Hi, we're bidding for the municipal home-care service's tender for automated pill dispensers. Their nurses drive out several times a day just to hand tablets to people who forget them or take them twice. They want a machine by the bed that calls the patient at the set time, hands over that one dose once the patient confirms, and tells the service over the mobile network if it isn't taken. Plan on 100 a year.

It holds 28 doses, each up to 4 g and 8 cm³, with round tablets up to 15 mm. A carer fills it and locks it with a key, and the patient can't get at the rest. Many patients have only one good hand, so the dose has to arrive at the middle of the front, and the display has to face them. Their shelves allow 300 mm wide, 190 deep and 280 high with the key out. Carers carry it between homes, so 1.5 kg at most. It runs from their own 5 V USB-C adapters (plug body 12.35 x 6.5 mm), takes no more than 10 W, and keeps working through a day without mains.

People will be rough with it. Someone leans on the top with 70 N, shoves the catch of the medicine store with 40 N, or pries at the outlet with a nail or blade at 40 N. If the body swings or folds, it must take 5 N m against its stop. A 2 N touch on the screen mustn't lift it off its feet. Units come back and go out to the next patient, and the tender asks about that. Whatever holds the doses or catches them comes out without tools for washing by hand, and the rest wipes clean. Surfaces that touch medicine must be fit for food contact. The service's own store must be able to change the battery and SIM without opening the medicine.

The designer's answer:

**Where twenty-nine cells fit**

The store sets the size, so I start there. I want 28 full cells and one empty one that stands at the outlet between doses. A 15 mm tablet should drop without wedging, so I make each cell 17.5 mm wide between parallel walls, with a blunt V behind them. With vanes 0.9 thick, the parallel part can't begin inside a radius of (0.45 + 8.70) / sin 6.21° = 84.6 mm. The wheel comes out at 190 mm across and the shell round it at 200. Cells 32 mm deep hold about 10 cm³, against the 8 asked for.

Laid flat, a 200 mm shell is already over the 190 mm shelf. Trimmed to fit, it would still leave no depth for a dish that reaches out in front of it. So the wheel stands on edge in a drum 76 mm deep, with the cells in the rear half and electronics and display in front. A dose leaves at the lowest point of the rim and slides down a ramp into a dish at the front. The drum leans back 7.5° toward the patient's eyes.

Cells that open to the rear would spill when the lid comes off. One answer is a cassette that lifts out full. But the cells are open at the rim as well as the rear, so a cassette needs a sleeve and a lid of its own. Instead the whole drum tips face down, through 97.5°, and the carer fills open cells from above. The axis is 142 mm above the table. The drum's front edge swings at a radius of 105 and passes 37 mm up, clear of the ramp's top at 32.

**Tipping the drum without tipping the stand**

The stand is two bent legs of 8 mm steel wire and a crossbar. With about 1.3 kg centred some 56 mm ahead of the rear feet's edge, it resists 1.3 × 9.81 × 0.056 = 0.71 N m backward. A 2 N touch on the screen puts on 0.27. A push button at, say, 10 N would need 1.3 N m. Some 0.4 kg of ballast at the front of the legs would cover that, but takes the unit to 1.7 kg. So nothing asks for a push: I buy a knob display without a push switch, and a turn of its 80 mm ring confirms the dose.

Each pivot is a nylon trunnion with a 16 mm journal in a nylon hub. A coil spring presses the hub onto an acetal washer. Its rate is 70,000 × 0.8⁴ / (8 × 5.7³ × 5) = 3.9 N/mm, so 5.5 mm of squeeze gives 21 N. I expect about 0.15 N m of friction from both sides, against an unbalance near 0.06, so the drum stays where it is left. The hub caps prise out to reset it.

Ball plungers mark both ends, lugs stop the drum there, and a sprung bolt in the right hub locks it. At 5 N m the bolt, 15.25 mm from the axis, takes 328 N. Its nose bears on 4.5 × 2.0 mm, which is 36 MPa, where sintered PA12 takes about 45.

Leaning with 70 N puts 35 N on each leg, about 125 mm behind the front bend. That gives 35 × 125 / 50.3 = 87 MPa, or roughly 110 on the inside of the bend, and the drum's weight adds about 13. S355 yields at 355. Wire of 6 mm would bear this too, at 260 + 30, but not a hand off the middle.

**Turning the wheel and keeping it shut**

With only one half of the wheel filled, the doses pull round with about 0.03 N m. With bearing, detent and rubbing I allow 0.09. A small 5 V geared stepper gives 0.031 N m at 4.6 V, too little to drive the wheel directly. An 18-tooth pinion in a 116-tooth internal ring multiplies it by 6.44, which leaves 0.18 N m after mesh losses. The ring has exactly four teeth a cell, and one step of the wheel takes 1.3 s. The wheel runs on a 50 × 65 × 7 ball bearing round a hollow core. Its seats are turned after printing, because the vanes sweep the shell's bore with only 0.8 mm to spare.

A flap closes the outlet. A plain servo arm would leave the servo's gears to resist prying. Here a crank pin runs in a slotted arm of the flap and stops 5° past dead centre, so a pull on the flap presses the crank further home, with no current. Prying with 40 N at 20 mm from the hinge puts 40 × 20.1 / 14.6 = 55 N on the 4 mm pin, or 13 MPa in bending. A cradle on the bulkhead backs the crank. In mid-stroke about half the servo's 0.048 N m rated torque reaches the flap, and a 4 g dose needs under 0.001.

The lid is itself the rear wall of the cells. It is held by a 12° bayonet, a sprung latch at the top of the shell and a cam lock in its middle, whose key comes out only when it is locked. Lifting the lid opens a reed switch that cuts both drives.

**Making a hundred**

A hundred a year doesn't carry moulds for this many shapes, so I print. Most pieces that touch doses are PETG from filament: shell, lid, carousel, ramp and dish. So are front cover, collar and crossbar. The medicine faces, the nylon flap's too, are sealed with food-contact epoxy, because layer lines and pores hold dirt. Slopes of 45° on the lugs and the dish's rim avoid supports there. Most pieces with snaps, teeth, journals or slots, or with bosses on both faces, are sintered PA12, such as bulkhead, hubs, trunnions, ring gear, flap and crank. The ring gear's nylon is filled with carbon black, since its flags must stop an infrared sensor. The detent leaf is laser-cut 301 strip.

I buy display, stepper, servo, bearing, cam lock, LTE-M modem, camera, sensors and a 2 Ah lithium cell. The camera looks down on the dish before and after each dose, and a lamp lights it from one side. The lamp and a sounder on the main board also call the patient.

Boards, drives and cell sit on the front of the bulkhead. No internal lead crosses a moving joint. Long leads press into slit clips, and a loop in the core lets the front cover lift 50 mm with its display still plugged in.

The loaded bulkhead goes into the shell from the rear, onto four columns. The flap goes in from below, then crank, ring gear, core cap, carousel and lid from the rear. Then come front cover, trunnions, hubs, legs and crossbar. In service, one screw and a twist free the front cover and open the way to cell and SIM, with the medicine still locked.

**Against the brief**

- Size: met in use, at 268 × 165 × 245 mm, and 179 deep with the key in. Tipped for filling it is about 215 deep, so the carer takes it off a tight shelf first.
- Mass: to be tested. I rate it at 1.3 kg, the sum of the pieces with the thick PETG ones only part-filled; printed solid, they would take it past 1.5. Their infill is to be fixed, and the unit is still to be weighed. Pawl, prop, linings and the hold for the flap's rear end come on top, and must fit into the 0.2 kg left.
- 28 doses, 4 g, 8 cm³, 15 mm tablets: met for room. That a full cell always empties is to be tested.
- Dose at the middle of the front: met, with a reserve. The dish reaches 22 mm past the drum's lower edge, and there are about 41 mm between rim and drum. Large or stiff hands need a trial.
- Display facing the patient, and key lock: met.
- Patient kept from the other doses: met with the flap shut unless it is pried, missed while a dose is let out. The wheel has no lock of its own, so a finger can reach it then, and only the index sensor and camera notice. A pawl worked by the crank must lock the wheel before the flap opens a finger's width; its room and strength are to be worked out.
- USB-C plug: met. Its body passes a 14 × 8.4 window and meets the inlet on the main board, 5 mm inside.
- 10 W: to be tested. The rails add up to 1.25 + 0.5 + 0.25 = 2.0 A at 5 V, right at the limit. An adapter may give 5.5 V, which makes 11 W, so the controller must pause charging while the other loads run: 1.75 × 5.5 = 9.6 W.
- A day without mains: met on paper. Idling at 5 mA takes 0.12 Ah of 2; doses and messages come on top. The 1.88 Ah left feed all loads at once, 3.1 A, for 36 minutes, and the controller must keep the day's calls within that.
- Call and mobile message: to be tested in real homes.
- 70 N on top: met upright for the legs' steel; they give about 2 mm and spring back. A hand 50 mm to one side puts 40% more on a leg, and one on the rear edge 30%; both at once bring 110 × 1.4 × 1.3 + 13 = 213 MPa inside its bend. In 6 mm wire that would be 260 × 1.4 × 1.3 + 30 = 503, which is past yield, so I accept some 110 g more for 8 mm wire, with wider sockets and bends. How the glued sockets bear it is to be tested.
- 40 N on the latch: met, with 13 MPa of shear in its 2 mm steel pin and about 17 MPa where that bears on the shell, whose PETG yields at about 45.
- 40 N at the outlet: missed at the flap's rear end. The crank holds, but the flap has about 0.5 mm of play at its edge, and pried at the rear corner it twists by some 40 × 20.1 × 38 / (600 × 390) = 0.13 rad, which opens that corner by 2 to 3 mm more. Only the detent and the stepper's gears hold the wheel then, so a blade in that gap could turn it. The flap's rear end needs a hold of its own, still to be worked out.
- 5 N m on the tilt: to be tested. The bolt holds, and one leg may carry it all, at about 130 + 13 = 143 MPa inside the bend, where 6 mm wire would see 300 before the drum's weight. Its glued sockets are what the test is for.
- 2 N on the screen: met, even at the top of the glass, where it puts on 0.34 N m. At the middle, somewhat over 5 N lifts the front of the legs.
- Washing: met for the carousel and for the ramp with its dish, which come off by hand. Missed for the cells' outer wall, which is the shell's bore and is only wiped, like lid and flap. All three need thin linings that clip in, and come out by hand once the lid is off; their fit, and how much the shell must grow, are to be worked out. The shell's outside keeps its layer lines, so how well it wipes clean is to be tested.
- Food contact: to be tested on coated samples; the faces that doses touch have a food-contact epoxy.
- Battery and SIM: met.
- Next patient: not met yet. The shell's bore can't be washed until it has its lining, and a routine for cleaning, checking and clearing the last patient's data is to be worked out.

Two weak spots remain. Face down and open, the drum takes only about 17 N on the rearmost cells, or 12 N on the rim there, before the legs lift, so the carer has to fill gently. A leaning hand exceeds that, and its 70 × 0.1 = 7 N m is more than the bolt is meant for, so a prop must stand between that rim and the table before the lid can open. Where it folds away, its link to the latch and what legs and bolt still bear are to be worked out. The flap has no gasket, so damp air reaches the doses. I have to ask the service which tablets it fills and how dry they must stay; that decides whether a gasket or a drying agent goes in.

The model below doesn't show these yet:

- pawl and prop, without which I don't release it
- linings, without which I don't release it either, since they need a larger shell
- the hold at the flap's rear end, which must also be in before release

design.py (build123d, millimetres) builds the pieces and their assembly, and ends with product, the parts list, where each made piece names the folder of its shop programs. Its other words: bodies: what moves as one, the first standing still; joins: how the copies of a body hold; joints: a tree, each at 0 in the pose drawn; after: joints that move first; holds_by: the pair that keeps a setting, or hand, or load; lifts_off: kept on by its weight, or free to be pulled out; stops: copies that meet at the end of a range; loops: pins that close a linkage; couples: gears, screws, belts and cables; followers: pushed along until they touch; springs: their two ends; cables: drawn only; order: each copy with the way it comes from, and how far; show: about six seconds of the product at work; comes_out: pulls right out; along: threaded on before the wire is fixed; bends: pressed aside as the other moves; yearly: how many are made in a year; spec: the ratings, loads, sizes and flows of such a product; turn: leaves its place by turning; drives: what moves each axis; tools: tool points with their payload. Part 1 of 3:

FILE: design.py
"""Upright drum pill dispenser: a 29-cell carousel in a drum that tilts on a wire stand."""

import math

from build123d import *


# Pieces of the drum are drawn about its centre: Z forward through the display, Y up, X along the hubs, angles from +X.

# ---- Drum
AXIS_HEIGHT, LEAN, TILT_RANGE = 142, 7.5, 97.5  # it leans back in use, and tips face down for filling
DRUM_R, DRUM_FRONT, DRUM_BACK = 100, 38, -38
BORE_R = 95.8
SEAM_Z, COVER_T = 31, 2
SHELL_BACK = DRUM_BACK + COVER_T
FACE_R, BAND_Z = 92, 32.5  # the front cover's flat face, and where its rounded edge begins
FACE_SEAM_R, FACE_SEAM_DEPTH = 90.8, 0.4  # a fine groove runs round the face
PLAY, LEAD_IN = 0.3, 0.4  # between printed pieces
COLUMN_R, COLUMN_D, COLUMN_START, SLEEVE_H = 90, 9, 27, 2  # four columns carry the bulkhead
COLUMN_CLEAR = 3.6  # its holes for their screws, ISO 273 coarse
USB_ANGLE, USB_Z, USB_WINDOW = 154.5, 22.8, (14, 8.4)  # takes a USB-C plug's body, 12.35 x 6.5
VENT_ANGLE, VENT_Z = 324, 23  # sound slots
INSERT_D, INSERT_L, INSERT_DEPTH, M3_CLEAR, M3_SINK, M4_CLEAR = 4, 4, 5, 3.4, 6.9, 4.5  # M3 heat-set inserts

# ---- Bayonets of the filling lid, which a latch holds and a key locks, and of the front cover, which a screw locks
TAB_ANGLE, TAB_R = 245, 103
LUG_ARC, KEY_ARC, LID_TURN = 8, 11, 12  # one wider lug lets the lid, and the cover, on one way only
SKIRT_R, SKIRT_H, LUG_R, LUG_ROOT, LUG_PLAY = BORE_R - PLAY, 3.2, 97.6, 0.7, 0.4
MOUTH_ARC, MOUTH_RISE = 3, 2  # ramps at the mouths of the lid's grooves draw it down as it turns
LID_LUGS = [(TAB_ANGLE + LUG_ARC / 2 - 90 * k, LUG_ARC if k else KEY_ARC) for k in range(4)]  # end and arc; one lies under each thumb tooth
COVER_LUGS = [(22 + 90 * k, LUG_ARC if k else KEY_ARC) for k in range(4)]
LOCK_ANGLE, LOCK_Z, LOCK_R = 316, 26, BORE_R - 0.05  # the cover's screw, low on the right
LATCH_Z, LATCH_D, LATCH_H = -30, 15, 6
LATCH_FLOOR, LATCH_W, LATCH_END, LATCH_TRAVEL = 97.3, 8, -19, 2.6  # dovetail slide
STRIKE_START, STRIKE_L, STRIKE_EDGE = 7, 6, 0.5  # the lid's ramp, which presses the latch back once the lugs are under way
SPRING_D, SPRING_WIRE, SPRING_COILS, SPRING_FITTED, SPRING_FREE = 2.3, 0.35, 19, 11.5, 15.3  # 3.5 N latched, 6 N pushed back
SPRING_Y, SPRING_Z = LATCH_FLOOR + SPRING_D / 2 + 0.05, LATCH_END + LATCH_TRAVEL - SPRING_FITTED
LATCH_PIN_D, LATCH_PIN_L, LATCH_PIN_Z = 2, 8, -33  # runs in a slot of the shell

# ---- Cam lock 16 x 16 in the middle of the lid; it stands open, with the carer's key in it
BARREL_D, BARREL_FLATS, BARREL_L, BARREL_HEAD, BARREL_NUT = 16, 13.5, 16, (19, 2), (19, 2.5)
PLUG_D, PLUG_SQUARE, KEY_BLADE = 11, 7, (2, 6.5, 16)
CAM_L, CAM_W, CAM_T, CAM_GRIP, CAM_PLAY = 30, 13, 2, BARREL_L + 0.2, 0.5
CAM_OPEN, CAM_TURN = 310, 90  # it locks the way that the lid would open, so that the end of its slot stops the lid
CAM_Z = DRUM_BACK + CAM_GRIP

# ---- Display: a knob unit without a push switch; a turn of its metal ring confirms a dose, so nothing pushes the stand backward
COLLAR_D, COLLAR_T = 79, 3.4
BEZEL_D, BEZEL_Z, BEZEL_H, BEZEL_LIP = 80, 43.4, 11, 2.4
DISPLAY_D, GLASS_D, SCREEN_D, GLASS_Z = 77, 71, 53.3, 53.4
BEZEL_BORE_R, BEZEL_MOUTH_R, BEZEL_EDGE, BEZEL_SLOPE = DISPLAY_D / 2 + 0.15, GLASS_D / 2 + 0.2, 1, (2.4, 1)
DISPLAY_BOSS_D, DISPLAY_NECK_D, DISPLAY_SCREW_R = 50, 24, 20

# ---- Carousel: a plain tray that lifts off the ring gear for washing
CELLS, CELL_R, WHEEL_R, CELL_DEPTH, VANE_T, FLOOR_T = 29, 73, 95, 32, 0.9, 1.4  # 28 doses and an empty starting cell
CELL_W, CELL_SLOPE = 17.5, 30  # parallel walls pass a 17 mm tablet, and the V behind them is too blunt to wedge one
WHEEL_FRONT, WHEEL_WALL = 2.3, 1.6
WHEEL_BACK = WHEEL_FRONT - FLOOR_T - CELL_DEPTH
LID_FACE = WHEEL_BACK - 0.6  # the lid itself closes the cells
LID_POCKET_R, LID_RIBS = (22, CELL_R - 3), 6  # it is hollowed between the lock and the cells
OUTLET_ANGLE = 270
PILOT_R, PILOT_BACK, PILOT_PLAY, SLEEVE_BACK, DRIVE_KEY = 56, -5, 0.15, -14, (4, 4)  # the tray's seat on the ring gear
TRAY_PLAY = 0.25  # a side: the sealed tray slides off that seat by hand
CATCH_T, CATCH_ARC, CATCH_BARB = 1.3, 10, 0.7  # three catches hold the tray, and let go to a pull
MODULE, RING_TEETH, PINION_TEETH, PINION_W, BACKLASH = 0.8, 116, 18, 6, 0.2  # four ring teeth a cell
PINION_X = MODULE * (RING_TEETH - PINION_TEETH) / 2
RING_R, RING_FRONT, WEB_T = 55, WHEEL_FRONT + 7, 2
FLAG_R, FLAG_T, FLAG_W, FLAG_H = 63.6, 2, 4, 6.2  # the ring gear's nylon is filled with carbon black, which stops the index sensor's infrared
DETENT_R, NOTCH_R, NOTCH_DEPTH = 52.3, 1.7, 0.7
HOME_R, HOME_ANGLE, HOME_Z, MAGNET_D, MAGNET_T = 57, 22, 6.4, 4, 2  # the angle counts from the index sensor
HALL = (4, 1.5, 3.2)  # TO-92: it stands upright, with its flat face toward the magnet in the ring gear's rim
BEARING_BORE, BEARING_D, BEARING_W, BEARING_LAND = 50, 65, 7, 2  # 6810; its seats, 50 h7 and 65 H7, and their shoulders are turned after sintering
BEARING_NIP, SEAT_STOCK = 0.2, 0.5  # each ring stands proud of its seat, to be clamped; the prints carry this stock for the lathe
BEARING_FRONT = WHEEL_FRONT - WEB_T
BEARING_BACK = BEARING_FRONT - BEARING_W
SEAT_BACK = BEARING_BACK + BEARING_NIP
RING_SCREW_R, RING_SCREW_START, WIDE_WASHER = 35.8, 30, (3.2, 9, 0.8)

# ---- Bulkhead, core and what they carry
PLATE_BACK, PLATE_T, BOSS_D, BOSS_H = RING_FRONT + 1.4, 2.4, 8, 3
PLATE_FRONT = PLATE_BACK + PLATE_T
DECK_Z = PLATE_FRONT + BOSS_H
CORE_R, CORE_BORE_R, CORE_SCREW_R, CORE_SCREW_START = BEARING_BORE / 2, 22.5, 19, 30
CAP_R, CAP_T, CAP_SPIGOT_H, CAP_WALL, CAP_BACK = BEARING_BORE / 2 + BEARING_LAND, 4, 2, 4, -28
CAP_FRONT, CAP_FLOOR = BEARING_BACK + CAP_SPIGOT_H, BEARING_BACK - CAP_T
LOBE_Z = CAP_FRONT + BEARING_NIP + PLAY  # the cap bears on the inner ring, and stays clear of its screws' lobes
REED, REED_BODY_W, REED_FLANGE_T, REED_HOLES, REED_Y = (14, 23, 5.9), 6.7, 3, 14, 8  # the lid switch, on the core cap
REED_X, REED_HOLE_X = (REED[0] - REED_BODY_W) / 2, -REED[0] / 4
LID_MAGNET_D, LID_MAGNET_T, LID_MAGNET_AT, LID_POST_Z = 6, 3, (REED_X, REED_Y + 8), CAP_FLOOR - 0.8  # over one end of the reed
STEPPER_CAN, STEPPER_H, STEPPER_OFFSET, STEPPER_EARS, STEPPER_EAR_T = 28, 19, 8, 35, 0.8  # 28BYJ-48
STEPPER_BOSS, STEPPER_SHAFT, STEPPER_SHAFT_L, STEPPER_FLATS, STEPPER_BOX = 9, 5, 10, 3, 17
PINION_BORE, PINION_FLATS, PINION_HOLE = STEPPER_SHAFT - 0.08, STEPPER_FLATS - 0.08, MODULE * (PINION_TEETH + 2) + 1
CAN_POST_D, CAN_POST_H, CAN_POSTS = 3, 4, (-128, -40, 40, 128)  # they centre the stepper by its can
LEAF_PRELOAD = 5  # degrees further than it sits
LEAF_T, LEAF_W, LEAF_BEND_R, LEAF_SLOPE, LEAF_ROOT_W = 0.3, 4, 1.2, 12, 7.5
LEAF_START, LEAF_SCREW_X, LEAF_KNEE_X, LEAF_TAIL = -38, -33.5, -27, 2.6  # from the nose
BATTERY_X, BATTERY, BATTERY_LEAD_X = 69, (34, 52, 10), 59
FOAM, FOAM_SQUEEZE = (9, 30, 4), 0.3  # holds the cell and lets it swell
STRAP_X, STRAP_SPAN, STRAP_W, STRAP_T, STRAP_Z = 71, 66, 9, 2, PLATE_FRONT + BATTERY[2] + FOAM[2] * (1 - FOAM_SQUEEZE)
MODEM_AT, MODEM, MODEM_PLUG, MODEM_HOLES = (24, 60), (38, 26), (4.5, 10, 8), [(-15, 9), (15, -9)]
ANTENNA_AT, ANTENNA = (-10, 82), (36, 10, 0.4)
CAMERA_X, CAMERA_Z, CAMERA, LENS_D, LENS_L, LENS_Y = -3, 21.5, (28, 20), 8, 9, -95.2  # it sees the whole dish and the open flap, before and after each dose
CAMERA_WINDOW = (6.6, 15)  # across, inside and outside
CAMERA_Y, CAMERA_TOP = LENS_Y + LENS_L, CAMERA_Z + CAMERA[1] / 2
LAMP_D, LAMP_X, LAMP_Y, LAMP_Z = 3, 23, -93.6, 20  # it calls the patient, and lights the dish from one side so that tablets cast shadows
LEAD_D, CELL_LEAD_D, LEAD_BEND = 1.1, 1.6, 4  # 26 AWG wires, 2 A; the cell's are 20 AWG, 5 A
CLIPS = {"battery": (15, 40, 180), "lamp": (-6, -31, 180), "servo": (-16, -43, 160), "camera": (-48, -68, 140)}  # x, y and way of each long lead
CLIP_Z, SMALL_WASHER_T = 22, 0.5
CLIP_SLIT, CELL_CLIP_SLIT = 1, 1.4  # a little narrower than their wires

# ---- Outlet shutter
OUTLET_W, HINGE_X, HINGE_Y, KNUCKLE_D, SHUTTER_RANGE = 19, -11.6, -97.2, 4, 70
OUTLET_BACK = LID_FACE - 0.6  # no ledge is left in front of the lid
HINGE_PIN_D, HINGE_PIN_L = 2, 50
SEAT_ANGLE, SEAT_R, SEAT_L, SEAT_W, SEAT_MAGNET_T = 278, 98, 7, 6, 1  # a tab of the flap shuts on the shell, where two magnets hold it against the slot's play
CRANK_R, CRANK_PIN_D, CRANK_HUB_D, CRANK_TIP_D, CRANK_Z, CRANK_T = 15.5, 4, 16, 6.4, WHEEL_FRONT + 0.8, 2.7  # its pin runs in a slot of the flap's arm
SLOT_ANGLE, PAST_CENTRE = 118, 5  # shut, the pin lies past dead centre at the slot's end, and a pull on the flap only presses it home
OVER_SWING, SEAT_GAP = 0.3, 0.15  # at dead centre the flap swings this much further, and its seat leaves it the room
CRANK_SHUT = SLOT_ANGLE + 90 - PAST_CENTRE
ARM_R, ARM_ARC, ARM_FOOT, ARM_Z, ARM_T = 20.3, (80, 135), 14, CRANK_Z + CRANK_T + PLAY, 2.4
FLAP_FRONT = ARM_Z + ARM_T
CRADLE_ARC, CRADLE_T = 50, 3.5  # behind the crank's heel: it takes a hard pull off the servo's shaft
SERVO_CENTRES, SERVO_ANGLE = 25, 60  # from the hinge
SERVO_X = HINGE_X + SERVO_CENTRES * math.cos(math.radians(SERVO_ANGLE))
SERVO_Y = HINGE_Y + SERVO_CENTRES * math.sin(math.radians(SERVO_ANGLE))
SERVO_Z, SERVO_CASE, SERVO_MID, SERVO_EARS, SERVO_EAR_T = WHEEL_FRONT + 17.4, (22.8, 12.2), -5.3, 27.8, 2.5  # 9 g servo
SERVO_UP, SERVO_DOWN, SERVO_COLLAR_H, SPLINE_D, SPLINE_H = 6.8, 15.9, 4, 4.8, 3
SPLINE_END = SERVO_Z - SERVO_UP - SERVO_COLLAR_H - SPLINE_H
HORN_HUB_D, HORN_ARMS, SPLINE_DEPTH, SPLINE_WEB, SPLINE_TEETH = 7, (12, 4.4, 1.4), 2.5, 1, 21  # the servo's own horn keys its crank

# ---- Main board: x runs from the drum's centre to the USB-C inlet
BOARD_T = 1.6
BOARD_Z = USB_Z - 1.6 - BOARD_T  # the inlet's axis lies 1.6 above the board
BOARD_OUTLINE = [(24, -42), (82, -42), (94.5, -8), (94.5, 8), (82, 42), (24, 42)]
BOARD_HOLES = [(29, -37), (29, 37), (83, -18), (83, 18)]
INLET, INLET_X = (7.3, 8.9, 3.2), 95  # the USB-C inlet, whose mouth stands just inside the shell
SOCKETS = {  # x, y, turn, ways, pitch (2: JST PH, 2.5: JST XH, 3: Micro-Fit); no two are alike
    "lid switch": (29, 18, 90, 2, 2), "servo": (54, 37, 0, 3, 2), "display": (29, 5, 90, 4, 2), "modem": (29, -26.5, 90, 5, 2),
    "lamp": (42, 37, 0, 2, 2.5), "camera": (66, 37, 0, 4, 2.5), "stepper": (29, -12, 90, 5, 2.5),
    "battery": (40.5, -32.5, 180, 3, 3),
}
CONNECTORS = {"lid switch": "Two-way connector", "servo": "Three-way connector", "display": "Four-way connector", "modem": "Five-way connector",
              "lamp": "Lamp connector", "camera": "Camera connector", "stepper": "Stepper connector", "battery": "Battery connector"}
SOCKET_SIZES = {2: (3.9, 4.5, 6, 8), 2.5: (4.9, 5.75, 7, 9.8)}  # by pitch: length beyond the pins, width, height, height with the plug
MICRO_FIT, MICRO_FIT_REACH, PEG_D, PEG_Y = (12.65, 9.9, 4.4), 16.5, 3, 4.32  # it lies on the board; from its pins to the end of its plug, and to its peg
FORK, FORK_SLOT, FORK_SPACER = (13.2, 6.1, 10.7), 5, 3.5  # slotted optical switch

# ---- Pivots
PAD_X, TRUNNION_D, TRUNNION_H = 101, 39, 6
JOURNAL_D, JOURNAL_H, TRUNNION_SCREW_R, NUT_Z = 16, 6, 14, 5
STOP_R, STOP_ARC, STOP_H = (12.5, 18), 40, 3.5  # a lug on the trunnion runs in the hub's slot
FRICTION_D, FRICTION_T, HUB_GAP = 22, 1, 0.4
FRICTION_BORE = JOURNAL_D + 2 * PLAY
HUB_Y = PAD_X + TRUNNION_H + HUB_GAP
HUB_FACE_Y, HUB_D, HUB_NECK_D, HUB_EDGE = 128, 45.5, 41, 2.5
HUB_H = HUB_FACE_Y - HUB_Y
HUB_WELL_D, HUB_WELL_DEPTH = 11, 12.2
HUB_CAP_D, HUB_CAP_T, HUB_CAP_PROUD = 13.2, 1.8, 0.5
BARB, BARB_DEPTH, FINGER_T = 0.5, 10.5, 0.8  # the cap's catch slopes both ways, so that it can be prised out to set the friction
WASHER_T = 0.8
BRAKE_D, BRAKE_WIRE, BRAKE_COILS, BRAKE_FITTED, BRAKE_FREE = 6.5, 0.8, 5, 7.5, 13  # 21 N a side: the drum turns at 0.15 N m, well before the stand tips
PLUNGER_R, PLUNGER, PLUNGER_COLLAR, BALL_D, BALL_STROKE = 15.5, (4, 5), (4.6, 1), 3, 0.8  # detents at both ends of the tilt line the bolt up with its pockets
PLUNGER_Z = TRUNNION_H + HUB_GAP / 2
BALL_Z = PLUNGER_Z + BALL_STROKE - BALL_D / 2
BOLT_R, BOLT_W, BOLT_ANGLE = (13, 17.5), 6, 232  # a sprung bolt in the right hub locks the drum upright and face down; the angle is the trunnion's
BOLT_NOSE, BOLT_TAIL, BOLT_GRIP = PLAY - HUB_GAP - LATCH_TRAVEL, 15, LATCH_TRAVEL - PLAY  # its ends from the hub's inner face, and its depth in the trunnion
BOLT_NECK, BUTTON_D, BUTTON_H = (2.6, 8), 10, 3.5  # the thumb slides it outward, against the same spring as the lid's latch has
BOLT_SPRING_R, BOLT_SPRING_Z = BOLT_R[0] + SPRING_D / 2 - 0.1, BOLT_TAIL + LATCH_TRAVEL - SPRING_FITTED

# ---- Stand
WIRE_D, LEG_Y, LEG_ANGLE, LEG_SPLAY, LEG_BEND_R, LEG_CHAMFER = 8, 120.5, 46.3, 5, 16, 0.5
KNEE_Z, KINK_X, SOCKET_MOUTH_R = 3.5, -28, 21.3
LEG_START, SOCKET_D, SOCKET_DEPTH = 8, 8.4, 13  # with room for the powder coat and the glue
BAR_FRONT, BAR_BACK, BAR_BOTTOM, BAR_TOP, BAR_END = -30.5, -48.5, 0.4, 11, 5.7
BAR_BACK_R, BAR_FRONT_R, BAR_END_R = 7, 2.5, 0.6
FOOT_D, FOOT_H, FOOT_X, FOOT_Y = 8, 2.2, -43, (-108, -36, 36, 108)
RAMP_W, RAMP_BACK, RAMP_RAIL = 44, -43, 1.6
RAMP_CURVE = [(-39.6, 31.4), (-15.5, 16), (10.5, 5.7)]
RAMP_SEAT, TRAY_PEG_X, TRAY_PEG_Y, TRAY_PEG_D, TRAY_PEG_H = 8.2, -37, 12, 5.9, 9  # ramp and dish lift off two pegs of the crossbar for washing, and hold no metal
DISH_PEG_X, DISH_PEG_H = -17, 4  # two short pegs place the dish, which is bonded under the ramp
DISH_X, DISH_D, DISH_H, DISH_RIM, DISH_EDGE, DISH_BACK = 30.5, 82, 5.6, 4, 1.5, -24
DISH_FLOOR, DISH_UNDERCUT, TONGUE_T = 1.2, 1.6, 2.4


def sin(angle):
    return math.sin(math.radians(angle))


def cos(angle):
    return math.cos(math.radians(angle))


def tan(angle):
    return math.tan(math.radians(angle))


def polar(r, angle):
    return r * cos(angle), r * sin(angle)


def spaced(r, count, start):
    """Points evenly round the drum's axis."""
    return [polar(r, start + 360 * k / count) for k in range(count)]


KNEE_X = (AXIS_HEIGHT - KNEE_Z) / tan(LEG_ANGLE)
FOOT_END_Y, FOOT_END_Z = LEG_Y + KINK_X * tan(LEG_SPLAY), (BAR_BOTTOM + BAR_TOP) / 2
LEG_WAY = Vector(KNEE_X, -KNEE_X * tan(LEG_SPLAY), KNEE_Z - AXIS_HEIGHT)
LEG_PATH = [  # the left leg, from its hub to the crossbar
    Vector(0, -LEG_Y, AXIS_HEIGHT) + LEG_WAY.normalized() * LEG_START,
    Vector(0, -LEG_Y, AXIS_HEIGHT) + LEG_WAY,
    Vector(KINK_X, -FOOT_END_Y, FOOT_END_Z),
    Vector(BAR_FRONT - SOCKET_DEPTH, -FOOT_END_Y, FOOT_END_Z),
]
LEAF_APEX_Z = RING_FRONT - NOTCH_DEPTH + LEAF_BEND_R + LEAF_T - (LEAF_BEND_R + LEAF_T / 2) / cos(45) - DECK_Z
LEAF_FLANK = (LEAF_T / 2 + LEAF_KNEE_X * tan(LEAF_SLOPE) - LEAF_APEX_Z) / (1 - tan(LEAF_SLOPE))
LEAF_PATH = [  # the middle of the strip, x and z
    (LEAF_START, LEAF_T / 2), (LEAF_KNEE_X, LEAF_T / 2), (-LEAF_FLANK, LEAF_APEX_Z + LEAF_FLANK),
    (0, LEAF_APEX_Z), (LEAF_TAIL, LEAF_APEX_Z + LEAF_TAIL),
]
SLOT_OFFSET = SERVO_CENTRES * sin(SLOT_ANGLE - SERVO_ANGLE) - CRANK_R * cos(PAST_CENTRE)  # the slot passes the hinge at this distance
SLOT_START = math.sqrt((SERVO_CENTRES - CRANK_R) ** 2 - SLOT_OFFSET**2) - 2 * LEAD_IN
SLOT_END = SERVO_CENTRES * cos(SLOT_ANGLE - SERVO_ANGLE) + CRANK_R * sin(PAST_CENTRE) - PLAY / 2
CRANK_RANGE = 180 + PAST_CENTRE - SHUTTER_RANGE - math.degrees(math.acos((SLOT_OFFSET + SERVO_CENTRES * sin(SERVO_ANGLE + SHUTTER_RANGE - SLOT_ANGLE)) / CRANK_R))
COLUMNS = spaced(COLUMN_R, 4, COLUMN_START)
DISPLAY_SCREWS = spaced(DISPLAY_SCREW_R, 3, 90)
CELL_KNEE_R = (VANE_T / 2 + CELL_W / 2 * cos(180 / CELLS)) / sin(180 / CELLS)  # where a cell's walls turn in
CORE_SCREWS = spaced(CORE_SCREW_R, 3, CORE_SCREW_START)
REED_SCREWS = [(REED_HOLE_X, REED_Y + side * REED_HOLES / 2) for side in (-1, 1)]
RING_SCREWS = spaced(RING_SCREW_R, 3, RING_SCREW_START)
STEPPER_SCREWS = [(PINION_X - STEPPER_OFFSET, side * STEPPER_EARS / 2) for side in (-1, 1)]
SERVO_SCREWS = [(SERVO_X + SERVO_MID + side * SERVO_EARS / 2, SERVO_Y) for side in (-1, 1)]
BOARD_SCREWS = [tuple(Vector(x, y).rotate(Axis.Z, USB_ANGLE))[:2] for x, y in BOARD_HOLES]
MODEM_SCREWS = [(MODEM_AT[0] + x, MODEM_AT[1] + y) for x, y in MODEM_HOLES]
STRAP_SCREWS = [(STRAP_X, side * STRAP_SPAN / 2) for side in (-1, 1)]
LEAF_SCREW = (LEAF_SCREW_X, -DETENT_R)
CAMERA_SCREW = (CAMERA_X + CAMERA[0] / 2 + 3.5, CAMERA_Y + BOARD_T / 2)

UP, DOWN, OUT = (Align.CENTER, Align.CENTER, Align.MIN), (Align.CENTER, Align.CENTER, Align.MAX), (Align.MIN, Align.CENTER, Align.MIN)
FLIP, CUT = Rot(180, 0, 0), Mode.SUBTRACT


def level(points, z, turn=Location()):
    """Places at a height, for a list of x, y."""
    return [Pos(x, y, z) * turn for x, y in points]


def section(*points, plane=Plane.XZ):
    """A closed outline; on the default plane, r and z of a revolved feature."""
    with BuildSketch(plane) as sketch:
        with BuildLine():
            Polyline(*points, close=True)
        make_face()
    return sketch.sketch


def band(r0, r1, z0, z1):
    return section((r0, z0), (r1, z0), (r1, z1), (r0, z1))


def seat(d, depth):
    """A hole with a lead-in, down from each current place."""
    CounterSinkHole(d / 2, d / 2 + PLAY, depth, 90)


def pegs(x, z, height):
    """Two upright pegs of the tray, with lead-ins."""
    with BuildPart() as pair:
        with Locations((x, -TRAY_PEG_Y, z), (x, TRAY_PEG_Y, z)):
            Cylinder(TRAY_PEG_D / 2, height, align=UP)
        chamfer(pair.edges().group_by(Axis.Z)[-1], 2 * LEAD_IN)
    return pair.part


def gear(module, teeth, thin, addendum=1, dedendum=1.25):
    """An involute wheel of 20 degrees, with a tooth along x; thin comes off each tooth at the pitch circle."""
    pitch = module * teeth / 2
    base, tip, root = pitch * cos(20), pitch + addendum * module, pitch - dedendum * module
    involute = lambda r: math.sqrt(r * r - base * base) / base - math.acos(base / r)
    half = lambda r: math.degrees((math.pi * module / 2 - thin) / 2 / pitch + involute(pitch) - involute(max(r, base)))
    low = max(base, root)
    radii, edges = (low, (2 * low + tip) / 3 + 0.1 * module, tip), []
    for k in range(teeth):
        mid, step = 360 * k / teeth, 360 / teeth
        for side in (-1, 1):
            edges.append(Edge.make_three_point_arc(*(polar(r, mid + side * half(r)) for r in radii)))
            if low > root:
                edges.append(Edge.make_line(polar(root, mid + side * half(low)), polar(low, mid + side * half(low))))
        edges.append(Edge.make_line(polar(tip, mid - half(tip)), polar(tip, mid + half(tip))))
        edges.append(Edge.make_line(polar(root, mid + half(low)), polar(root, mid + step - half(low))))
    return Face(Wire(edges))


def dovetail(less, z):
    """The latch's slide in section, smaller all round by less."""
    foot, top = LATCH_W / 2 - 1.6 * less, DRUM_R + 2 * PLAY
    neck = foot - (top - LATCH_FLOOR - less) / 2
    return section((-foot, LATCH_FLOOR + less), (foot, LATCH_FLOOR + less), (neck, top), (-neck, top), plane=Plane.XY.offset(z))


def lug_section(face, way):
    """A bayonet lug on a skirt that enters the shell at the height face, along way in z."""
    points = ((SKIRT_R - 1, LUG_ROOT), (SKIRT_R, LUG_ROOT), (LUG_R, LUG_ROOT + LUG_R - SKIRT_R), (LUG_R, SKIRT_H), (SKIRT_R - 1, SKIRT_H))
    return section(*((r, face + way * z) for r, z in points))


def radial(r, angle, z):
    """A plane that touches a circle of the drum: z outward, x round the drum, y forward."""
    return Plane((*polar(r, angle), z), x_dir=(*polar(1, angle + 90), 0), z_dir=(*polar(1, angle), 0))


def lock_plane(r):
    """Across the front cover's screw."""
    return radial(r, LOCK_ANGLE, LOCK_Z)


def seat_plane():
    """Where the shutter's tab lies on the shell."""
    return radial(SEAT_R, SEAT_ANGLE, FLAP_FRONT - SEAT_W / 2)


def cam_sweep(first, last, z):
    """The room that the lock's cam takes between two angles."""
    with BuildSketch(Plane.XY.offset(z)) as sketch:
        with Locations(Rot(0, 0, first), Rot(0, 0, last)):
            Rectangle(CAM_L, CAM_W + 2 * CAM_PLAY, align=(Align.MIN, Align.CENTER))
        Polygon((0, 0), polar(2 * CAM_L, first), polar(2 * CAM_L, last), align=None)
    return sketch.sketch


def pad_plane(side):
    """The face of a pivot pad on the shell: z outward, y to the rear."""
    return Plane((side * PAD_X, 0, 0), x_dir=(0, -side, 0), z_dir=(side, 0, 0))


# ======== Drum


def make_shell():
    with BuildPart() as shell:
        revolve(band(BORE_R, DRUM_R, SHELL_BACK, SEAM_Z), Axis.Z)
        chamfer(shell.edges().filter_by(GeomType.CIRCLE), LEAD_IN)
        for side in (-1, 1):  # pads for the trunnions, sloped toward the printer's bed
            with BuildSketch(pad_plane(side)):
                Circle(TRUNNION_D / 2)
            with BuildSketch(pad_plane(side).offset(-4)):
                with Locations((0, -2)):
                    Circle(TRUNNION_D / 2 + 2)
            loft()
            with Locations(pad_plane(side)), Locations((-TRUNNION_SCREW_R, 0), (TRUNNION_SCREW_R, 0)):
                seat(INSERT_D, INSERT_DEPTH)
        with BuildSketch(Plane.XY.offset(PLATE_FRONT)):  # columns
            with PolarLocations(COLUMN_R, 4, COLUMN_START):
                Circle(COLUMN_D / 2)
                Rectangle(BORE_R + 1 - COLUMN_R, COLUMN_D, align=(Align.MIN, Align.CENTER))
        extrude(amount=SEAM_Z - PLATE_FRONT)
        with Locations(*level(COLUMNS, PLATE_FRONT, FLIP)):
            CounterBoreHole(INSERT_D / 2, 3.1, SLEEVE_H, SLEEVE_H + INSERT_DEPTH)
        with PolarLocations(DRUM_R, 1, USB_ANGLE), Locations((0, 0, USB_Z)):  # window of the power inlet
            Box(12, *USB_WINDOW, mode=CUT)
        with PolarLocations(DRUM_R, 5, VENT_ANGLE, 15), Locations((0, 0, VENT_Z)):  # sound slots
            Box(12, 1.6, 8, mode=CUT)
        outlet_left, outlet_l = HINGE_X - KNUCKLE_D / 2 - LEAD_IN, FLAP_FRONT + LEAD_IN - OUTLET_BACK
        with Locations((outlet_left, -DRUM_R, OUTLET_BACK)):  # outlet
            Box(OUTLET_W / 2 - outlet_left, 14, outlet_l, align=(Align.MIN, Align.CENTER, Align.MIN), mode=CUT)
        lip = section((OUTLET_W / 2, -BORE_R - 0.6), (OUTLET_W / 2, 1.5 - BORE_R), (OUTLET_W / 2 + 4.5, 1.5 - BORE_R), plane=Plane.XY.offset(OUTLET_BACK))
        extrude(lip, amount=WHEEL_FRONT - FLOOR_T - OUTLET_BACK, dir=(0, 0, 1), mode=CUT)  # a missed dose rides up this lip
        with Locations(seat_plane().offset(-SEAT_GAP)):  # the shutter's seat and its magnet
            Box(SEAT_L + 2 * LEAD_IN, SEAT_W + 2 * LEAD_IN, DRUM_R - BORE_R, align=UP, mode=CUT)
            Box(SEAT_L, SEAT_W + 2 * LEAD_IN, DRUM_R - BORE_R, align=(Align.MAX, Align.CENTER, Align.MIN), mode=CUT)
            Hole(MAGNET_D / 2 + 0.1, SEAT_MAGNET_T + 0.1)
        with Locations(Pos(HINGE_X, HINGE_Y, SHELL_BACK) * FLIP):  # the shutter's pin, which a wire drives out from the front
            CounterBoreHole(0.8, HINGE_PIN_D / 2 + 0.12, HINGE_PIN_L + PLAY, SEAM_Z - SHELL_BACK)
        with Locations(Pos(CAMERA_X, -DRUM_R, CAMERA_Z) * Rot(90, 0, 0)):  # the camera and the lamp look down on the dish
            CounterSinkHole(CAMERA_WINDOW[0] / 2, CAMERA_WINDOW[1] / 2, 6, 90)
        with Locations(Pos(LAMP_X, LAMP_Y + 2, LAMP_Z) * Rot(-90, 0, 0)):
            CounterBoreHole(LAMP_D / 2 + 0.2, LAMP_D / 2 + 0.7, 2, 8)
        outer, root, deep = LUG_R + PLAY, LUG_ROOT - LUG_PLAY, SKIRT_H + LUG_PLAY
        for lugs, face, way, roof in ((LID_LUGS, SHELL_BACK, 1, 0), (COVER_LUGS, SEAM_Z, -1, outer - SKIRT_R)):  # bayonet grooves and their entries
            groove = section(*((r, face + way * z) for r, z in ((SKIRT_R, root), (outer, root + outer - SKIRT_R), (outer, deep), (SKIRT_R, deep + roof))))
            for end, arc in lugs:
                start = end - arc - LID_TURN - 0.4
                revolve(groove.rotate(Axis.Z, start), Axis.Z, end + 0.3 - start, mode=CUT)
                revolve(band(SKIRT_R, outer, face, face + way * SKIRT_H).rotate(Axis.Z, start), Axis.Z, arc + 0.8, mode=CUT)
        for end, arc in LID_LUGS:  # ramps at the mouths of the lid's grooves
            mouth, wall = end - LID_TURN + 0.3, LUG_R + 0.2
            slopes = [section(*((r, SHELL_BACK + z) for r, z in ((SKIRT_R, lip), (wall, lip + wall - SKIRT_R), (wall, SKIRT_H), (SKIRT_R, SKIRT_H)))).rotate(Axis.Z, angle)
                      for lip, angle in ((root - MOUTH_RISE, mouth), (root + 0.1, mouth + MOUTH_ARC))]
            loft(slopes, ruled=True, mode=CUT)
        with Locations(lock_plane(DRUM_R)):  # the front cover's screw
            CounterSinkHole(M3_CLEAR / 2, M3_SINK / 2, 6, 90)
        extrude(dovetail(0, SHELL_BACK), amount=LATCH_END + LATCH_TRAVEL - SHELL_BACK, dir=(0, 0, 1), mode=CUT)  # the latch's slide
        with Locations((0, BORE_R, LATCH_PIN_Z - LATCH_PIN_D / 2)):  # the slot whose end stops the latch's pin
            Box(LATCH_PIN_D + 2 * PLAY, 4, LATCH_PIN_D + LATCH_TRAVEL + 2 * PLAY, align=UP, mode=CUT)
    return shell.part


def make_front_cover():
    inner, tip = DRUM_FRONT - COVER_T, SEAM_Z - SKIRT_H
    with BuildPart() as cover:
        with BuildSketch(Plane.XZ):
            with BuildLine():
                Polyline((FACE_R, DRUM_FRONT), (0, DRUM_FRONT), (0, inner), (FACE_R - 2.5, inner), (SKIRT_R - 2, SEAM_Z + 2), (SKIRT_R - 2, tip),
                         (SKIRT_R - LEAD_IN, tip), (SKIRT_R, tip + LEAD_IN), (SKIRT_R, SEAM_Z), (DRUM_R - PLAY, SEAM_Z),
                         (DRUM_R, SEAM_Z + PLAY), (DRUM_R, BAND_Z - PLAY), (DRUM_R - PLAY, BAND_Z))
                RadiusArc((DRUM_R - PLAY, BAND_Z), (FACE_R, DRUM_FRONT), -50)
            make_face()
        revolve(axis=Axis.Z)
        revolve(section((FACE_SEAM_R - FACE_SEAM_DEPTH, DRUM_FRONT), (FACE_SEAM_R, DRUM_FRONT - FACE_SEAM_DEPTH), (FACE_SEAM_R + FACE_SEAM_DEPTH, DRUM_FRONT)), Axis.Z, mode=CUT)
        column = math.degrees((COLUMN_D / 2 + 2 * PLAY) / SKIRT_R)
        for k, (end, arc) in enumerate(COVER_LUGS):  # lugs, and gaps in the skirt for the columns
            revolve(lug_section(SEAM_Z, -1).rotate(Axis.Z, end - arc), Axis.Z, arc)
            revolve(band(COLUMN_R, BORE_R, tip, SEAM_Z).rotate(Axis.Z, COLUMN_START + 90 * k - column), Axis.Z, 2 * column + LID_TURN, mode=CUT)
        foot = LOCK_Z - BOSS_D / 2
        tab = section((LOCK_R - 6, inner + 0.5), (LOCK_R - 6, foot), (LOCK_R - LEAD_IN, foot), (LOCK_R, foot + LEAD_IN), (LOCK_R, SEAM_Z + 1))
        revolve(tab.rotate(Axis.Z, LOCK_ANGLE - column), Axis.Z, 2 * column)  # takes the locking screw
        with Locations(lock_plane(LOCK_R)):
            seat(INSERT_D, 7)
        with Locations((0, 0, DRUM_FRONT)):  # the display's neck and screws
            seat(DISPLAY_NECK_D + PLAY, COVER_T)
        with Locations(*level(DISPLAY_SCREWS, DRUM_FRONT)):
            Hole(M3_CLEAR / 2, COVER_T)
    return cover.part


def make_lid():  # the drum's rear face, and the rear wall of every cell
    with BuildPart() as lid:
        revolve(section((0, DRUM_BACK), (DRUM_R - 0.8, DRUM_BACK), (DRUM_R, DRUM_BACK + 0.8), (DRUM_R, SHELL_BACK), (SKIRT_R, SHELL_BACK), (SKIRT_R, LID_FACE - PLAY),
                        (SKIRT_R - PLAY, LID_FACE), (0, LID_FACE)), Axis.Z)
        with BuildSketch(Plane.XY.offset(LID_FACE)):  # pockets between ribs
            Circle(LID_POCKET_R[1])
            Circle(LID_POCKET_R[0], mode=CUT)
            with PolarLocations(0, LID_RIBS):
                Rectangle(CELL_R, WHEEL_WALL, align=(Align.MIN, Align.CENTER), mode=CUT)
            fillet(vertices(), 3)
        extrude(amount=SHELL_BACK - LID_FACE, mode=CUT)
        for end, arc in LID_LUGS:
            revolve(lug_section(SHELL_BACK, 1).rotate(Axis.Z, end - arc), Axis.Z, arc)
        for turn in (TAB_ANGLE, TAB_ANGLE + 180):  # two teeth give the thumbs a grip
            for r, height in ((DRUM_R - 1, COVER_T), (DRUM_R + 0.7, 2 * COVER_T)):
                tooth = section(polar(r, turn - 4), polar(DRUM_R + 1, turn - 4), polar(TAB_R, turn), polar(DRUM_R + 1, turn + 3), polar(r, turn + 3), plane=Plane.XY.offset(DRUM_BACK))
                extrude(tooth, amount=height, dir=(0, 0, 1))
        with Locations((*LID_MAGNET_AT, LID_POST_Z)):  # carries the magnet, and lands on the core cap when the lid is pressed
            Cylinder(LID_MAGNET_D / 2 + 1.8, LID_POST_Z - LID_FACE, align=DOWN)
            Hole((LID_MAGNET_D + PLAY) / 2, LID_MAGNET_T)
        chamfer(lid.edges().group_by(Axis.Z)[-1], PLAY)
        with Locations((0, LATCH_FLOOR - 0.2, DRUM_BACK)):  # the latch drops into this notch
            Box(LATCH_W + 0.8, 5, COVER_T, align=(Align.CENTER, Align.MIN, Align.MIN), mode=CUT)
        behind, top = LATCH_W / 2 + 1, -STRIKE_START - STRIKE_L
        strike = section((behind, 0), (behind, COVER_T), (top, COVER_T), (-STRIKE_START, STRIKE_EDGE), (-STRIKE_START, 0), plane=radial(LATCH_FLOOR - 1, 90 + LID_TURN, DRUM_BACK))
        extrude(strike, amount=5, dir=(*polar(1, 90 + LID_TURN), 0), mode=CUT)  # the latch lies in this gap as the lid is laid on, and rides up its ramp
        with BuildSketch(Plane.XY.offset(DRUM_BACK)):  # the lock's barrel and its two flats
            Circle((BARREL_D + PLAY) / 2)
            Rectangle(2 * BARREL_D, BARREL_FLATS + PLAY, rotation=CAM_OPEN, mode=Mode.INTERSECT)
        extrude(amount=LID_FACE - DRUM_BACK, mode=CUT)
    return lid.part


def make_latch():
    base = DRUM_R + 0.2
    ball = ((LATCH_D / 2) ** 2 + LATCH_H**2) / (2 * LATCH_H)
    with BuildPart() as latch:
        extrude(dovetail(PLAY, DRUM_BACK), amount=LATCH_END - DRUM_BACK, dir=(0, 0, 1))  # bolt
        chamfer(latch.edges().group_by(Axis.Z)[0].sort_by(Axis.X)[-1], 2 * STRIKE_EDGE)  # the side that the lid's ramp meets
        with BuildPart():  # thumb dome
            with Locations(Pos(0, base + LATCH_H - ball, LATCH_Z) * Rot(-90, 0, 0)):
                Sphere(ball)
            split(bisect_by=Plane.XZ.offset(-base), keep=Keep.BOTTOM)
        with Locations((0, SPRING_Y + SPRING_D / 2 + 0.2, SPRING_Z)):  # the spring's channel
            Box(SPRING_D + 0.5, 5, SPRING_FITTED, align=(Align.CENTER, Align.MAX, Align.MIN), mode=CUT)
        with Locations(Pos(0, base + LATCH_H, LATCH_PIN_Z) * Rot(-90, 0, 0)):  # for the pin
            Hole(LATCH_PIN_D / 2 + 0.1, 10)
    return latch.part


def make_spring(d, wire_d, length):
    with BuildPart() as spring:
        revolve(band(d / 2 - wire_d, d / 2, 0, length), Axis.Z)
    return spring.part


def make_latch_spring():
    return make_spring(SPRING_D, SPRING_WIRE, SPRING_FITTED)


def make_collar():
    with BuildPart() as collar:
        revolve(band(DISPLAY_BOSS_D / 2 + 0.2, COLLAR_D / 2, 0, COLLAR_T), Axis.Z)
        chamfer(collar.edges().filter_by(GeomType.CIRCLE), PLAY)
    return collar.part


# ======== Carousel


def make_carousel():
    floor, bore, half = WHEEL_FRONT - FLOOR_T, PILOT_R + TRAY_PLAY, CELL_W / 2
    inner, sleeve, blunt = CELL_R - WHEEL_WALL, bore + WHEEL_WALL, half - (CELL_KNEE_R - CELL_R) * tan(CELL_SLOPE)
    with BuildPart() as wheel:
        revolve(section((bore + LEAD_IN, WHEEL_FRONT), (WHEEL_R - LEAD_IN, WHEEL_FRONT), (WHEEL_R, WHEEL_FRONT - LEAD_IN), (WHEEL_R, WHEEL_BACK), (inner, WHEEL_BACK), (inner, floor),
                        (sleeve, floor), (sleeve, SLEEVE_BACK), (bore, SLEEVE_BACK), (bore, WHEEL_FRONT - LEAD_IN)), Axis.Z)  # ring of cells, floor and sleeve
        with BuildSketch(Plane.XY.offset(floor)):  # cells, whose outer ends the shell closes
            with PolarLocations(0, CELLS, OUTLET_ANGLE):
                Polygon((CELL_R, -blunt), (CELL_KNEE_R, -half), (DRUM_R, -half), (DRUM_R, half), (CELL_KNEE_R, half), (CELL_R, blunt), align=None)
        extrude(amount=-CELL_DEPTH, mode=CUT)
        with PolarLocations(bore + LEAD_IN, 2), Locations((0, 0, floor)):  # two ribs to lift it by
            Box(inner - bore, WHEEL_WALL, CELL_DEPTH - 2, align=(Align.MIN, Align.CENTER, Align.MAX))
        with PolarLocations(PILOT_R, 1, OUTLET_ANGLE), Locations((0, 0, WHEEL_FRONT)):  # the keyway marks the starting cell
            Box(2 * (DRIVE_KEY[0] + PLAY), DRIVE_KEY[1] + 2 * PILOT_PLAY, WHEEL_FRONT - SLEEVE_BACK, align=DOWN, mode=CUT)
    return wheel.part


def make_ring_gear(stock=0):  # with the wheel's bearing and the tray's seat; with stock, it is the print before turning
    rim, end = FLAG_R + FLAG_T / 2 + 0.2, SEAT_BACK - stock
    flange, bore, skirt = WHEEL_FRONT + 1.4, BEARING_D / 2, PILOT_R - CATCH_T
    shoulder, barb = BEARING_D / 2 - BEARING_LAND, PILOT_R + TRAY_PLAY + CATCH_BARB
    with BuildPart() as ring:
        revolve(section((shoulder, WHEEL_FRONT), (RING_R - 10, WHEEL_FRONT), (RING_R - 10, RING_FRONT), (RING_R, RING_FRONT), (RING_R, flange), (rim, flange),
                        (rim, WHEEL_FRONT), (PILOT_R, WHEEL_FRONT), (PILOT_R, PILOT_BACK + LEAD_IN), (PILOT_R - LEAD_IN, PILOT_BACK), (skirt, PILOT_BACK), (skirt, BEARING_FRONT),
                        (bore + 2.5, BEARING_FRONT), (bore + 2.5, end), (shoulder, end)), Axis.Z)  # rim, flange, pilot, web and hub
        with Locations(*level(RING_SCREWS, end)):  # their screws' washers clamp the bearing's outer ring
            Cylinder(BOSS_D / 2, BEARING_FRONT - end, align=UP)
        with Locations(Pos(0, 0, end) * FLIP):
            seat(2 * (bore - stock), BEARING_W - BEARING_NIP)
        with Locations(*level(RING_SCREWS, SEAT_BACK, FLIP)):
            Hole(INSERT_D / 2, INSERT_DEPTH + 1)
        teeth = gear(MODULE, RING_TEETH, -BACKLASH / 2, addendum=1.25, dedendum=0.85)
        extrude(Pos(0, 0, WHEEL_FRONT) * teeth, amount=RING_FRONT, dir=(0, 0, 1), mode=CUT)
        with PolarLocations(FLAG_R, CELLS, USB_ANGLE), Locations((0, 0, flange)):  # a flag a cell for the index sensor
            Box(FLAG_T, FLAG_W, FLAG_H, align=UP)
        with PolarLocations(DETENT_R, CELLS, OUTLET_ANGLE), Locations(Pos(0, 0, RING_FRONT - NOTCH_DEPTH + NOTCH_R) * Rot(0, 90, 0)):  # a notch a cell for the detent
            Cylinder(NOTCH_R, LEAF_W + 2, mode=CUT)
        with Locations(radial(RING_R, USB_ANGLE + HOME_ANGLE, HOME_Z)):  # the home magnet's pocket
            Hole(MAGNET_D / 2 + 0.1, MAGNET_T + 0.1)
        with PolarLocations(PILOT_R - LEAD_IN, 1, OUTLET_ANGLE), Locations((0, 0, WHEEL_FRONT)):  # the key that drives the tray
            Box(DRIVE_KEY[0] + LEAD_IN, DRIVE_KEY[1], WHEEL_FRONT - PILOT_BACK - 1, align=(Align.MIN, Align.CENTER, Align.MAX))
        tip = SLEEVE_BACK - 3 * CATCH_BARB - LEAD_IN
        catch = section((skirt, BEARING_FRONT), (PILOT_R, BEARING_FRONT), (PILOT_R, SLEEVE_BACK + TRAY_PLAY), (barb, SLEEVE_BACK - CATCH_BARB), (PILOT_R - PLAY, tip), (skirt, tip))
        for start in (OUTLET_ANGLE + 60 - CATCH_ARC / 2 + 120 * k for k in range(3)):  # catches, slit free of the pilot
            revolve(band(skirt - 1, barb, PILOT_BACK, BEARING_FRONT).rotate(Axis.Z, start - 1), Axis.Z, CATCH_ARC + 2, mode=CUT)
            revolve(catch.rotate(Axis.Z, start), Axis.Z, CATCH_ARC)
    return ring.part


def make_pinion():
    with BuildPart() as pinion:
        with BuildSketch():
            add(gear(MODULE, PINION_TEETH, BACKLASH / 2))
        extrude(amount=PINION_W)
        with BuildSketch():  # grips the stepper's shaft and its two flats
            Circle(PINION_BORE / 2)
            Rectangle(PINION_FLATS, PINION_BORE, mode=Mode.INTERSECT)
        extrude(amount=PINION_W, mode=CUT)
        chamfer(pinion.faces().sort_by(Axis.Z)[-1].inner_wires()[0].edges(), LEAD_IN)
    return pinion.part


def make_washer(bore, outside, thickness):
    with BuildPart() as washer:
        with BuildSketch():
            Circle(outside / 2)
            Circle(bore / 2, mode=CUT)
        extrude(amount=thickness)
    return washer.part


def make_detent_leaf():
    with BuildPart() as leaf:
        with BuildSketch(Plane.XZ):
            with BuildLine():
                FilletPolyline(*LEAF_PATH, radius=LEAF_BEND_R + LEAF_T / 2)
            trace(line_width=LEAF_T)
        extrude(amount=LEAF_W / 2, both=True)
        with Locations((LEAF_SCREW_X, 0, 0)):
            Box(2 * (LEAF_SCREW_X - LEAF_START), LEAF_ROOT_W, LEAF_T, align=UP)
            Hole(M3_CLEAR / 2, 1)
    return leaf.part

# ======== Bulkhead


def make_bulkhead(stock=0):  # with stock, it is the print before turning
    journal, shoulder, end = CORE_R + stock, BEARING_FRONT - stock, SEAT_BACK - stock
    with BuildPart() as bulkhead:
        revolve(section((CORE_BORE_R, PLATE_FRONT), (BORE_R - PLAY - LEAD_IN, PLATE_FRONT), (BORE_R - PLAY, PLATE_FRONT - LEAD_IN), (BORE_R - PLAY, PLATE_BACK),
                        (CAP_R, PLATE_BACK), (CAP_R, shoulder), (journal, shoulder), (journal, end + LEAD_IN), (journal - LEAD_IN, end),
                        (CORE_BORE_R, end)), Axis.Z)  # plate, and hollow core with the bearing's seat
        with PolarLocations(BORE_R - 1.5, 6), Locations((0, 0, PLATE_BACK)):  # crush ribs centre it in the bore that the vanes sweep
            Cone(1.5, 0.7, PLATE_T, align=UP)
        with BuildSketch(Plane.XY.offset(LOBE_Z)):  # lobes for the core cap's screws
            with PolarLocations(CORE_SCREW_R, 3, CORE_SCREW_START):
                Circle(BOSS_D / 2)
                Rectangle(BOSS_D / 2 + 0.5, BOSS_D, align=(Align.MIN, Align.CENTER))
        extrude(amount=8)
        with Locations(*level(CORE_SCREWS, LOBE_Z, FLIP)):
            seat(INSERT_D, 8)
        with Locations(*level(COLUMNS, PLATE_FRONT)):  # sleeves that enter the shell's columns
            Cone(2.8, 2.6, SLEEVE_H, align=UP)
            Hole(COLUMN_CLEAR / 2, 3)
        with Locations(*level(STEPPER_SCREWS, PLATE_FRONT)):  # stepper
            Cylinder(BOSS_D / 2, 6.4, align=DOWN)
            seat(INSERT_D, 6.4)
        with Locations((PINION_X, 0, PLATE_FRONT)):  # it goes in and out with its pinion on
            seat(PINION_HOLE, PLATE_T)
        with Locations((PINION_X - STEPPER_OFFSET, 0, PLATE_FRONT)), Locations(*(polar((STEPPER_CAN + CAN_POST_D) / 2, angle) for angle in CAN_POSTS)):
            Cylinder(CAN_POST_D / 2, CAN_POST_H, align=UP)
            with Locations((0, 0, CAN_POST_H)):
                Cone(CAN_POST_D / 2, CAN_POST_D / 2 - 0.6, 1, align=UP)
        for points, z in ((BOARD_SCREWS, BOARD_Z), ([*MODEM_SCREWS, LEAF_SCREW], DECK_Z)):  # bosses of the boards and the detent leaf
            with Locations(*level(points, z)):
                Cylinder(BOSS_D / 2, z - PLATE_FRONT, align=DOWN)
                seat(INSERT_D, z - PLATE_BACK)
        with Locations(*level([(MODEM_AT[0] + x, MODEM_AT[1] - y) for x, y in MODEM_HOLES], DECK_Z)):  # rests under the modem
            Cylinder(2, BOSS_H, align=DOWN)
        with Locations((*LEAF_SCREW, PLATE_FRONT)), GridLocations(0, LEAF_ROOT_W + 1.9, 1, 2):  # fences keep the leaf from turning
            Box(6, 1.6, BOSS_H + 1.2, align=UP)
        with Locations((*CAMERA_SCREW, CAMERA_TOP)):  # the camera's board stands in a slot between two posts, under a screw's washer
            Cylinder(BOSS_D / 2 + 1, CAMERA_TOP - PLATE_FRONT, align=DOWN)
            seat(INSERT_D, INSERT_DEPTH + 1)
        with Locations((CAMERA_X - CAMERA[0] / 2, CAMERA_SCREW[1], PLATE_FRONT)):
            Box(4, 5, CAMERA_Z - PLATE_FRONT, align=UP)
        with Locations((CAMERA_X, CAMERA_SCREW[1], CAMERA_TOP)):
            Box(CAMERA[0] + PLAY, BOARD_T + PLAY, CAMERA[1], align=DOWN, mode=CUT)
        with Locations((SERVO_X + SERVO_MID, SERVO_Y, PLATE_FRONT)):  # the servo's saddle
            Box(SERVO_EARS + 5, SERVO_CASE[1], SERVO_Z - SERVO_EAR_T - PLATE_FRONT, align=UP)
            Box(SERVO_CASE[0] + 0.5, SERVO_CASE[1] + 0.5, 12, mode=CUT)
        with Locations(*level(SERVO_SCREWS, SERVO_Z - SERVO_EAR_T)):
            Hole(0.8, 7)
        cradle = band(CRANK_HUB_D / 2 + PLAY, CRANK_HUB_D / 2 + PLAY + CRADLE_T, ARM_Z, PLATE_BACK).rotate(Axis.Z, CRANK_SHUT + 180 - CRADLE_ARC / 2)
        revolve(Pos(SERVO_X, SERVO_Y) * cradle, Axis((SERVO_X, SERVO_Y, 0), (0, 0, 1)), CRADLE_ARC)  # backs the crank's heel
        with BuildSketch(Plane.XY.offset(PLATE_FRONT)):  # battery cradle, open for the leads
            with Locations((BATTERY_X, 1)):
                RectangleRounded(BATTERY[0] + 3.8, BATTERY[1] + 5.8, 1.9)
                Rectangle(BATTERY[0] + 1, BATTERY[1] + 3, mode=CUT)
            with Locations((BATTERY_LEAD_X, BATTERY[1] / 2)):
                Rectangle(12, 10, mode=CUT)
        extrude(amount=6)
        with Locations(*level(STRAP_SCREWS, STRAP_Z)):  # posts of the battery's strap
            Cylinder(BOSS_D / 2, STRAP_Z - PLATE_FRONT, align=DOWN)
            seat(INSERT_D, INSERT_DEPTH)
        for name, (x, y, way) in CLIPS.items():  # clips: the wires are pressed through the slit one by one
            with Locations(Pos(x, y, CLIP_Z + 3) * Rot(0, 0, way)):
                Box(2.4, 8.4, CLIP_Z + 3 - PLATE_FRONT, align=DOWN)
                Box(2.4, CELL_CLIP_SLIT if name == "battery" else CLIP_SLIT, 3, align=DOWN, mode=CUT)
                with Locations((0, 0, -3)):
                    Box(2.4, 5.4, 3, mode=CUT)
        with BuildSketch(Plane.XY.offset(PLATE_BACK)):  # windows for the leaf and the two wheel sensors
            with Locations((-7, -DETENT_R)):
                RectangleRounded(26, LEAF_W + 2, 1)
            with PolarLocations(FLAG_R, 1, USB_ANGLE):
                RectangleRounded(FORK[0] + 1.5, FORK[1] + 1.5, 1)
            with PolarLocations(HOME_R, 1, USB_ANGLE + HOME_ANGLE):
                Circle(3.5)
        extrude(amount=PLATE_T, mode=CUT)
    return bulkhead.part


def make_core_cap():  # clamps the bearing's inner ring, carries the lid switch, and is the lock's keeper
    spigot, well = CORE_BORE_R - PILOT_PLAY, CAP_R - CAP_WALL
    slot_back, slot_front = CAM_Z - CAM_PLAY, CAM_Z + CAM_T + 2 * CAM_PLAY
    with BuildPart() as cap:
        revolve(section((0, CAP_FLOOR), (well, CAP_FLOOR), (well, CAP_BACK), (CAP_R - LEAD_IN, CAP_BACK), (CAP_R, CAP_BACK + LEAD_IN), (CAP_R, BEARING_BACK), (spigot, BEARING_BACK),
                        (spigot, CAP_FRONT - LEAD_IN), (spigot - LEAD_IN, CAP_FRONT), (0, CAP_FRONT)), Axis.Z)
        with Locations(*level(CORE_SCREWS, CAP_FRONT)):
            Hole(M3_CLEAR / 2, CAP_FRONT - CAP_FLOOR)
        with Locations(*level(REED_SCREWS, CAP_FRONT)):
            seat(INSERT_D, CAP_FRONT - CAP_FLOOR)
        extrude(cam_sweep(CAM_OPEN - CAM_TURN, CAM_OPEN, slot_back), amount=slot_front - slot_back, dir=(0, 0, 1), mode=CUT)  # the cam turns under this bridge
        extrude(cam_sweep(CAM_OPEN - LID_TURN, CAM_OPEN, CAP_BACK), amount=slot_back - CAP_BACK, dir=(0, 0, 1), mode=CUT)  # and comes out here
    return cap.part


def make_battery_strap():
    with BuildPart() as strap:
        with BuildSketch():
            SlotCenterToCenter(STRAP_SPAN, STRAP_W)
            with GridLocations(STRAP_SPAN, 0, 2, 1):
                Circle(M3_CLEAR / 2, mode=CUT)
        extrude(amount=STRAP_T)
    return strap.part


def make_main_board():
    with BuildPart() as board:
        with BuildSketch():
            Polygon(*BOARD_OUTLINE, align=None)
            with Locations(*BOARD_HOLES):
                Circle(1.6, mode=CUT)
            with Locations(SOCKETS["battery"][:2]), Locations((0, -PEG_Y)):
                Circle(PEG_D / 2, mode=CUT)
        extrude(amount=BOARD_T)
    return board.part


# ======== Outlet


def make_shutter():  # drawn about its hinge
    centre, (first, last) = (-HINGE_X, -HINGE_Y), ARM_ARC
    with BuildPart() as shutter:
        with BuildSketch(Plane.XY.offset(OUTLET_BACK + PLAY)):  # flap, flush with the shell outside
            with Locations(centre):
                Circle(DRUM_R)
                Circle(BORE_R + 0.2, mode=CUT)
            Rectangle(OUTLET_W / 2 - LEAD_IN - HINGE_X, 20, align=(Align.MIN, Align.CENTER), mode=Mode.INTERSECT)
            Circle(KNUCKLE_D / 2)
        extrude(amount=FLAP_FRONT - OUTLET_BACK - PLAY)
        with Locations(centre), Locations(seat_plane()):  # the tab that stops it shut, with its magnet
            with Locations((SEAT_L / 2, 0)):
                Box(SEAT_L + 2, SEAT_W, DRUM_R - SEAT_R - 0.1, align=(Align.MAX, Align.CENTER, Align.MIN))
            Cylinder(MAGNET_D / 2 + 0.1, SEAT_MAGNET_T + 0.1, align=UP, mode=CUT)
        with BuildSketch(Plane.XY.offset(ARM_Z)):  # arm, with the slot for the crank's pin
            with BuildLine():
                Polyline(polar(ARM_R, last), (0, KNUCKLE_D / 2), (0, 0), (ARM_FOOT, 0), polar(ARM_R, first))
                CenterArc((0, 0), ARM_R, first, last - first)
            make_face()
            fillet(vertices().sort_by(Axis.Y)[-2:], 2)
            with Locations(Rot(0, 0, SLOT_ANGLE) * Pos((SLOT_START + SLOT_END) / 2, -SLOT_OFFSET)):
                SlotCenterToCenter(SLOT_END - SLOT_START, CRANK_PIN_D + PLAY, mode=CUT)
        extrude(amount=ARM_T, dir=(0, 0, 1))
        Hole(HINGE_PIN_D / 2 + 0.15, -OUTLET_BACK)
    return shutter.part


def make_hinge_pin():
    with BuildPart() as pin:
        Cylinder(HINGE_PIN_D / 2, HINGE_PIN_L, align=UP)
        chamfer(pin.edges().filter_by(GeomType.CIRCLE), PLAY)
    return pin.part
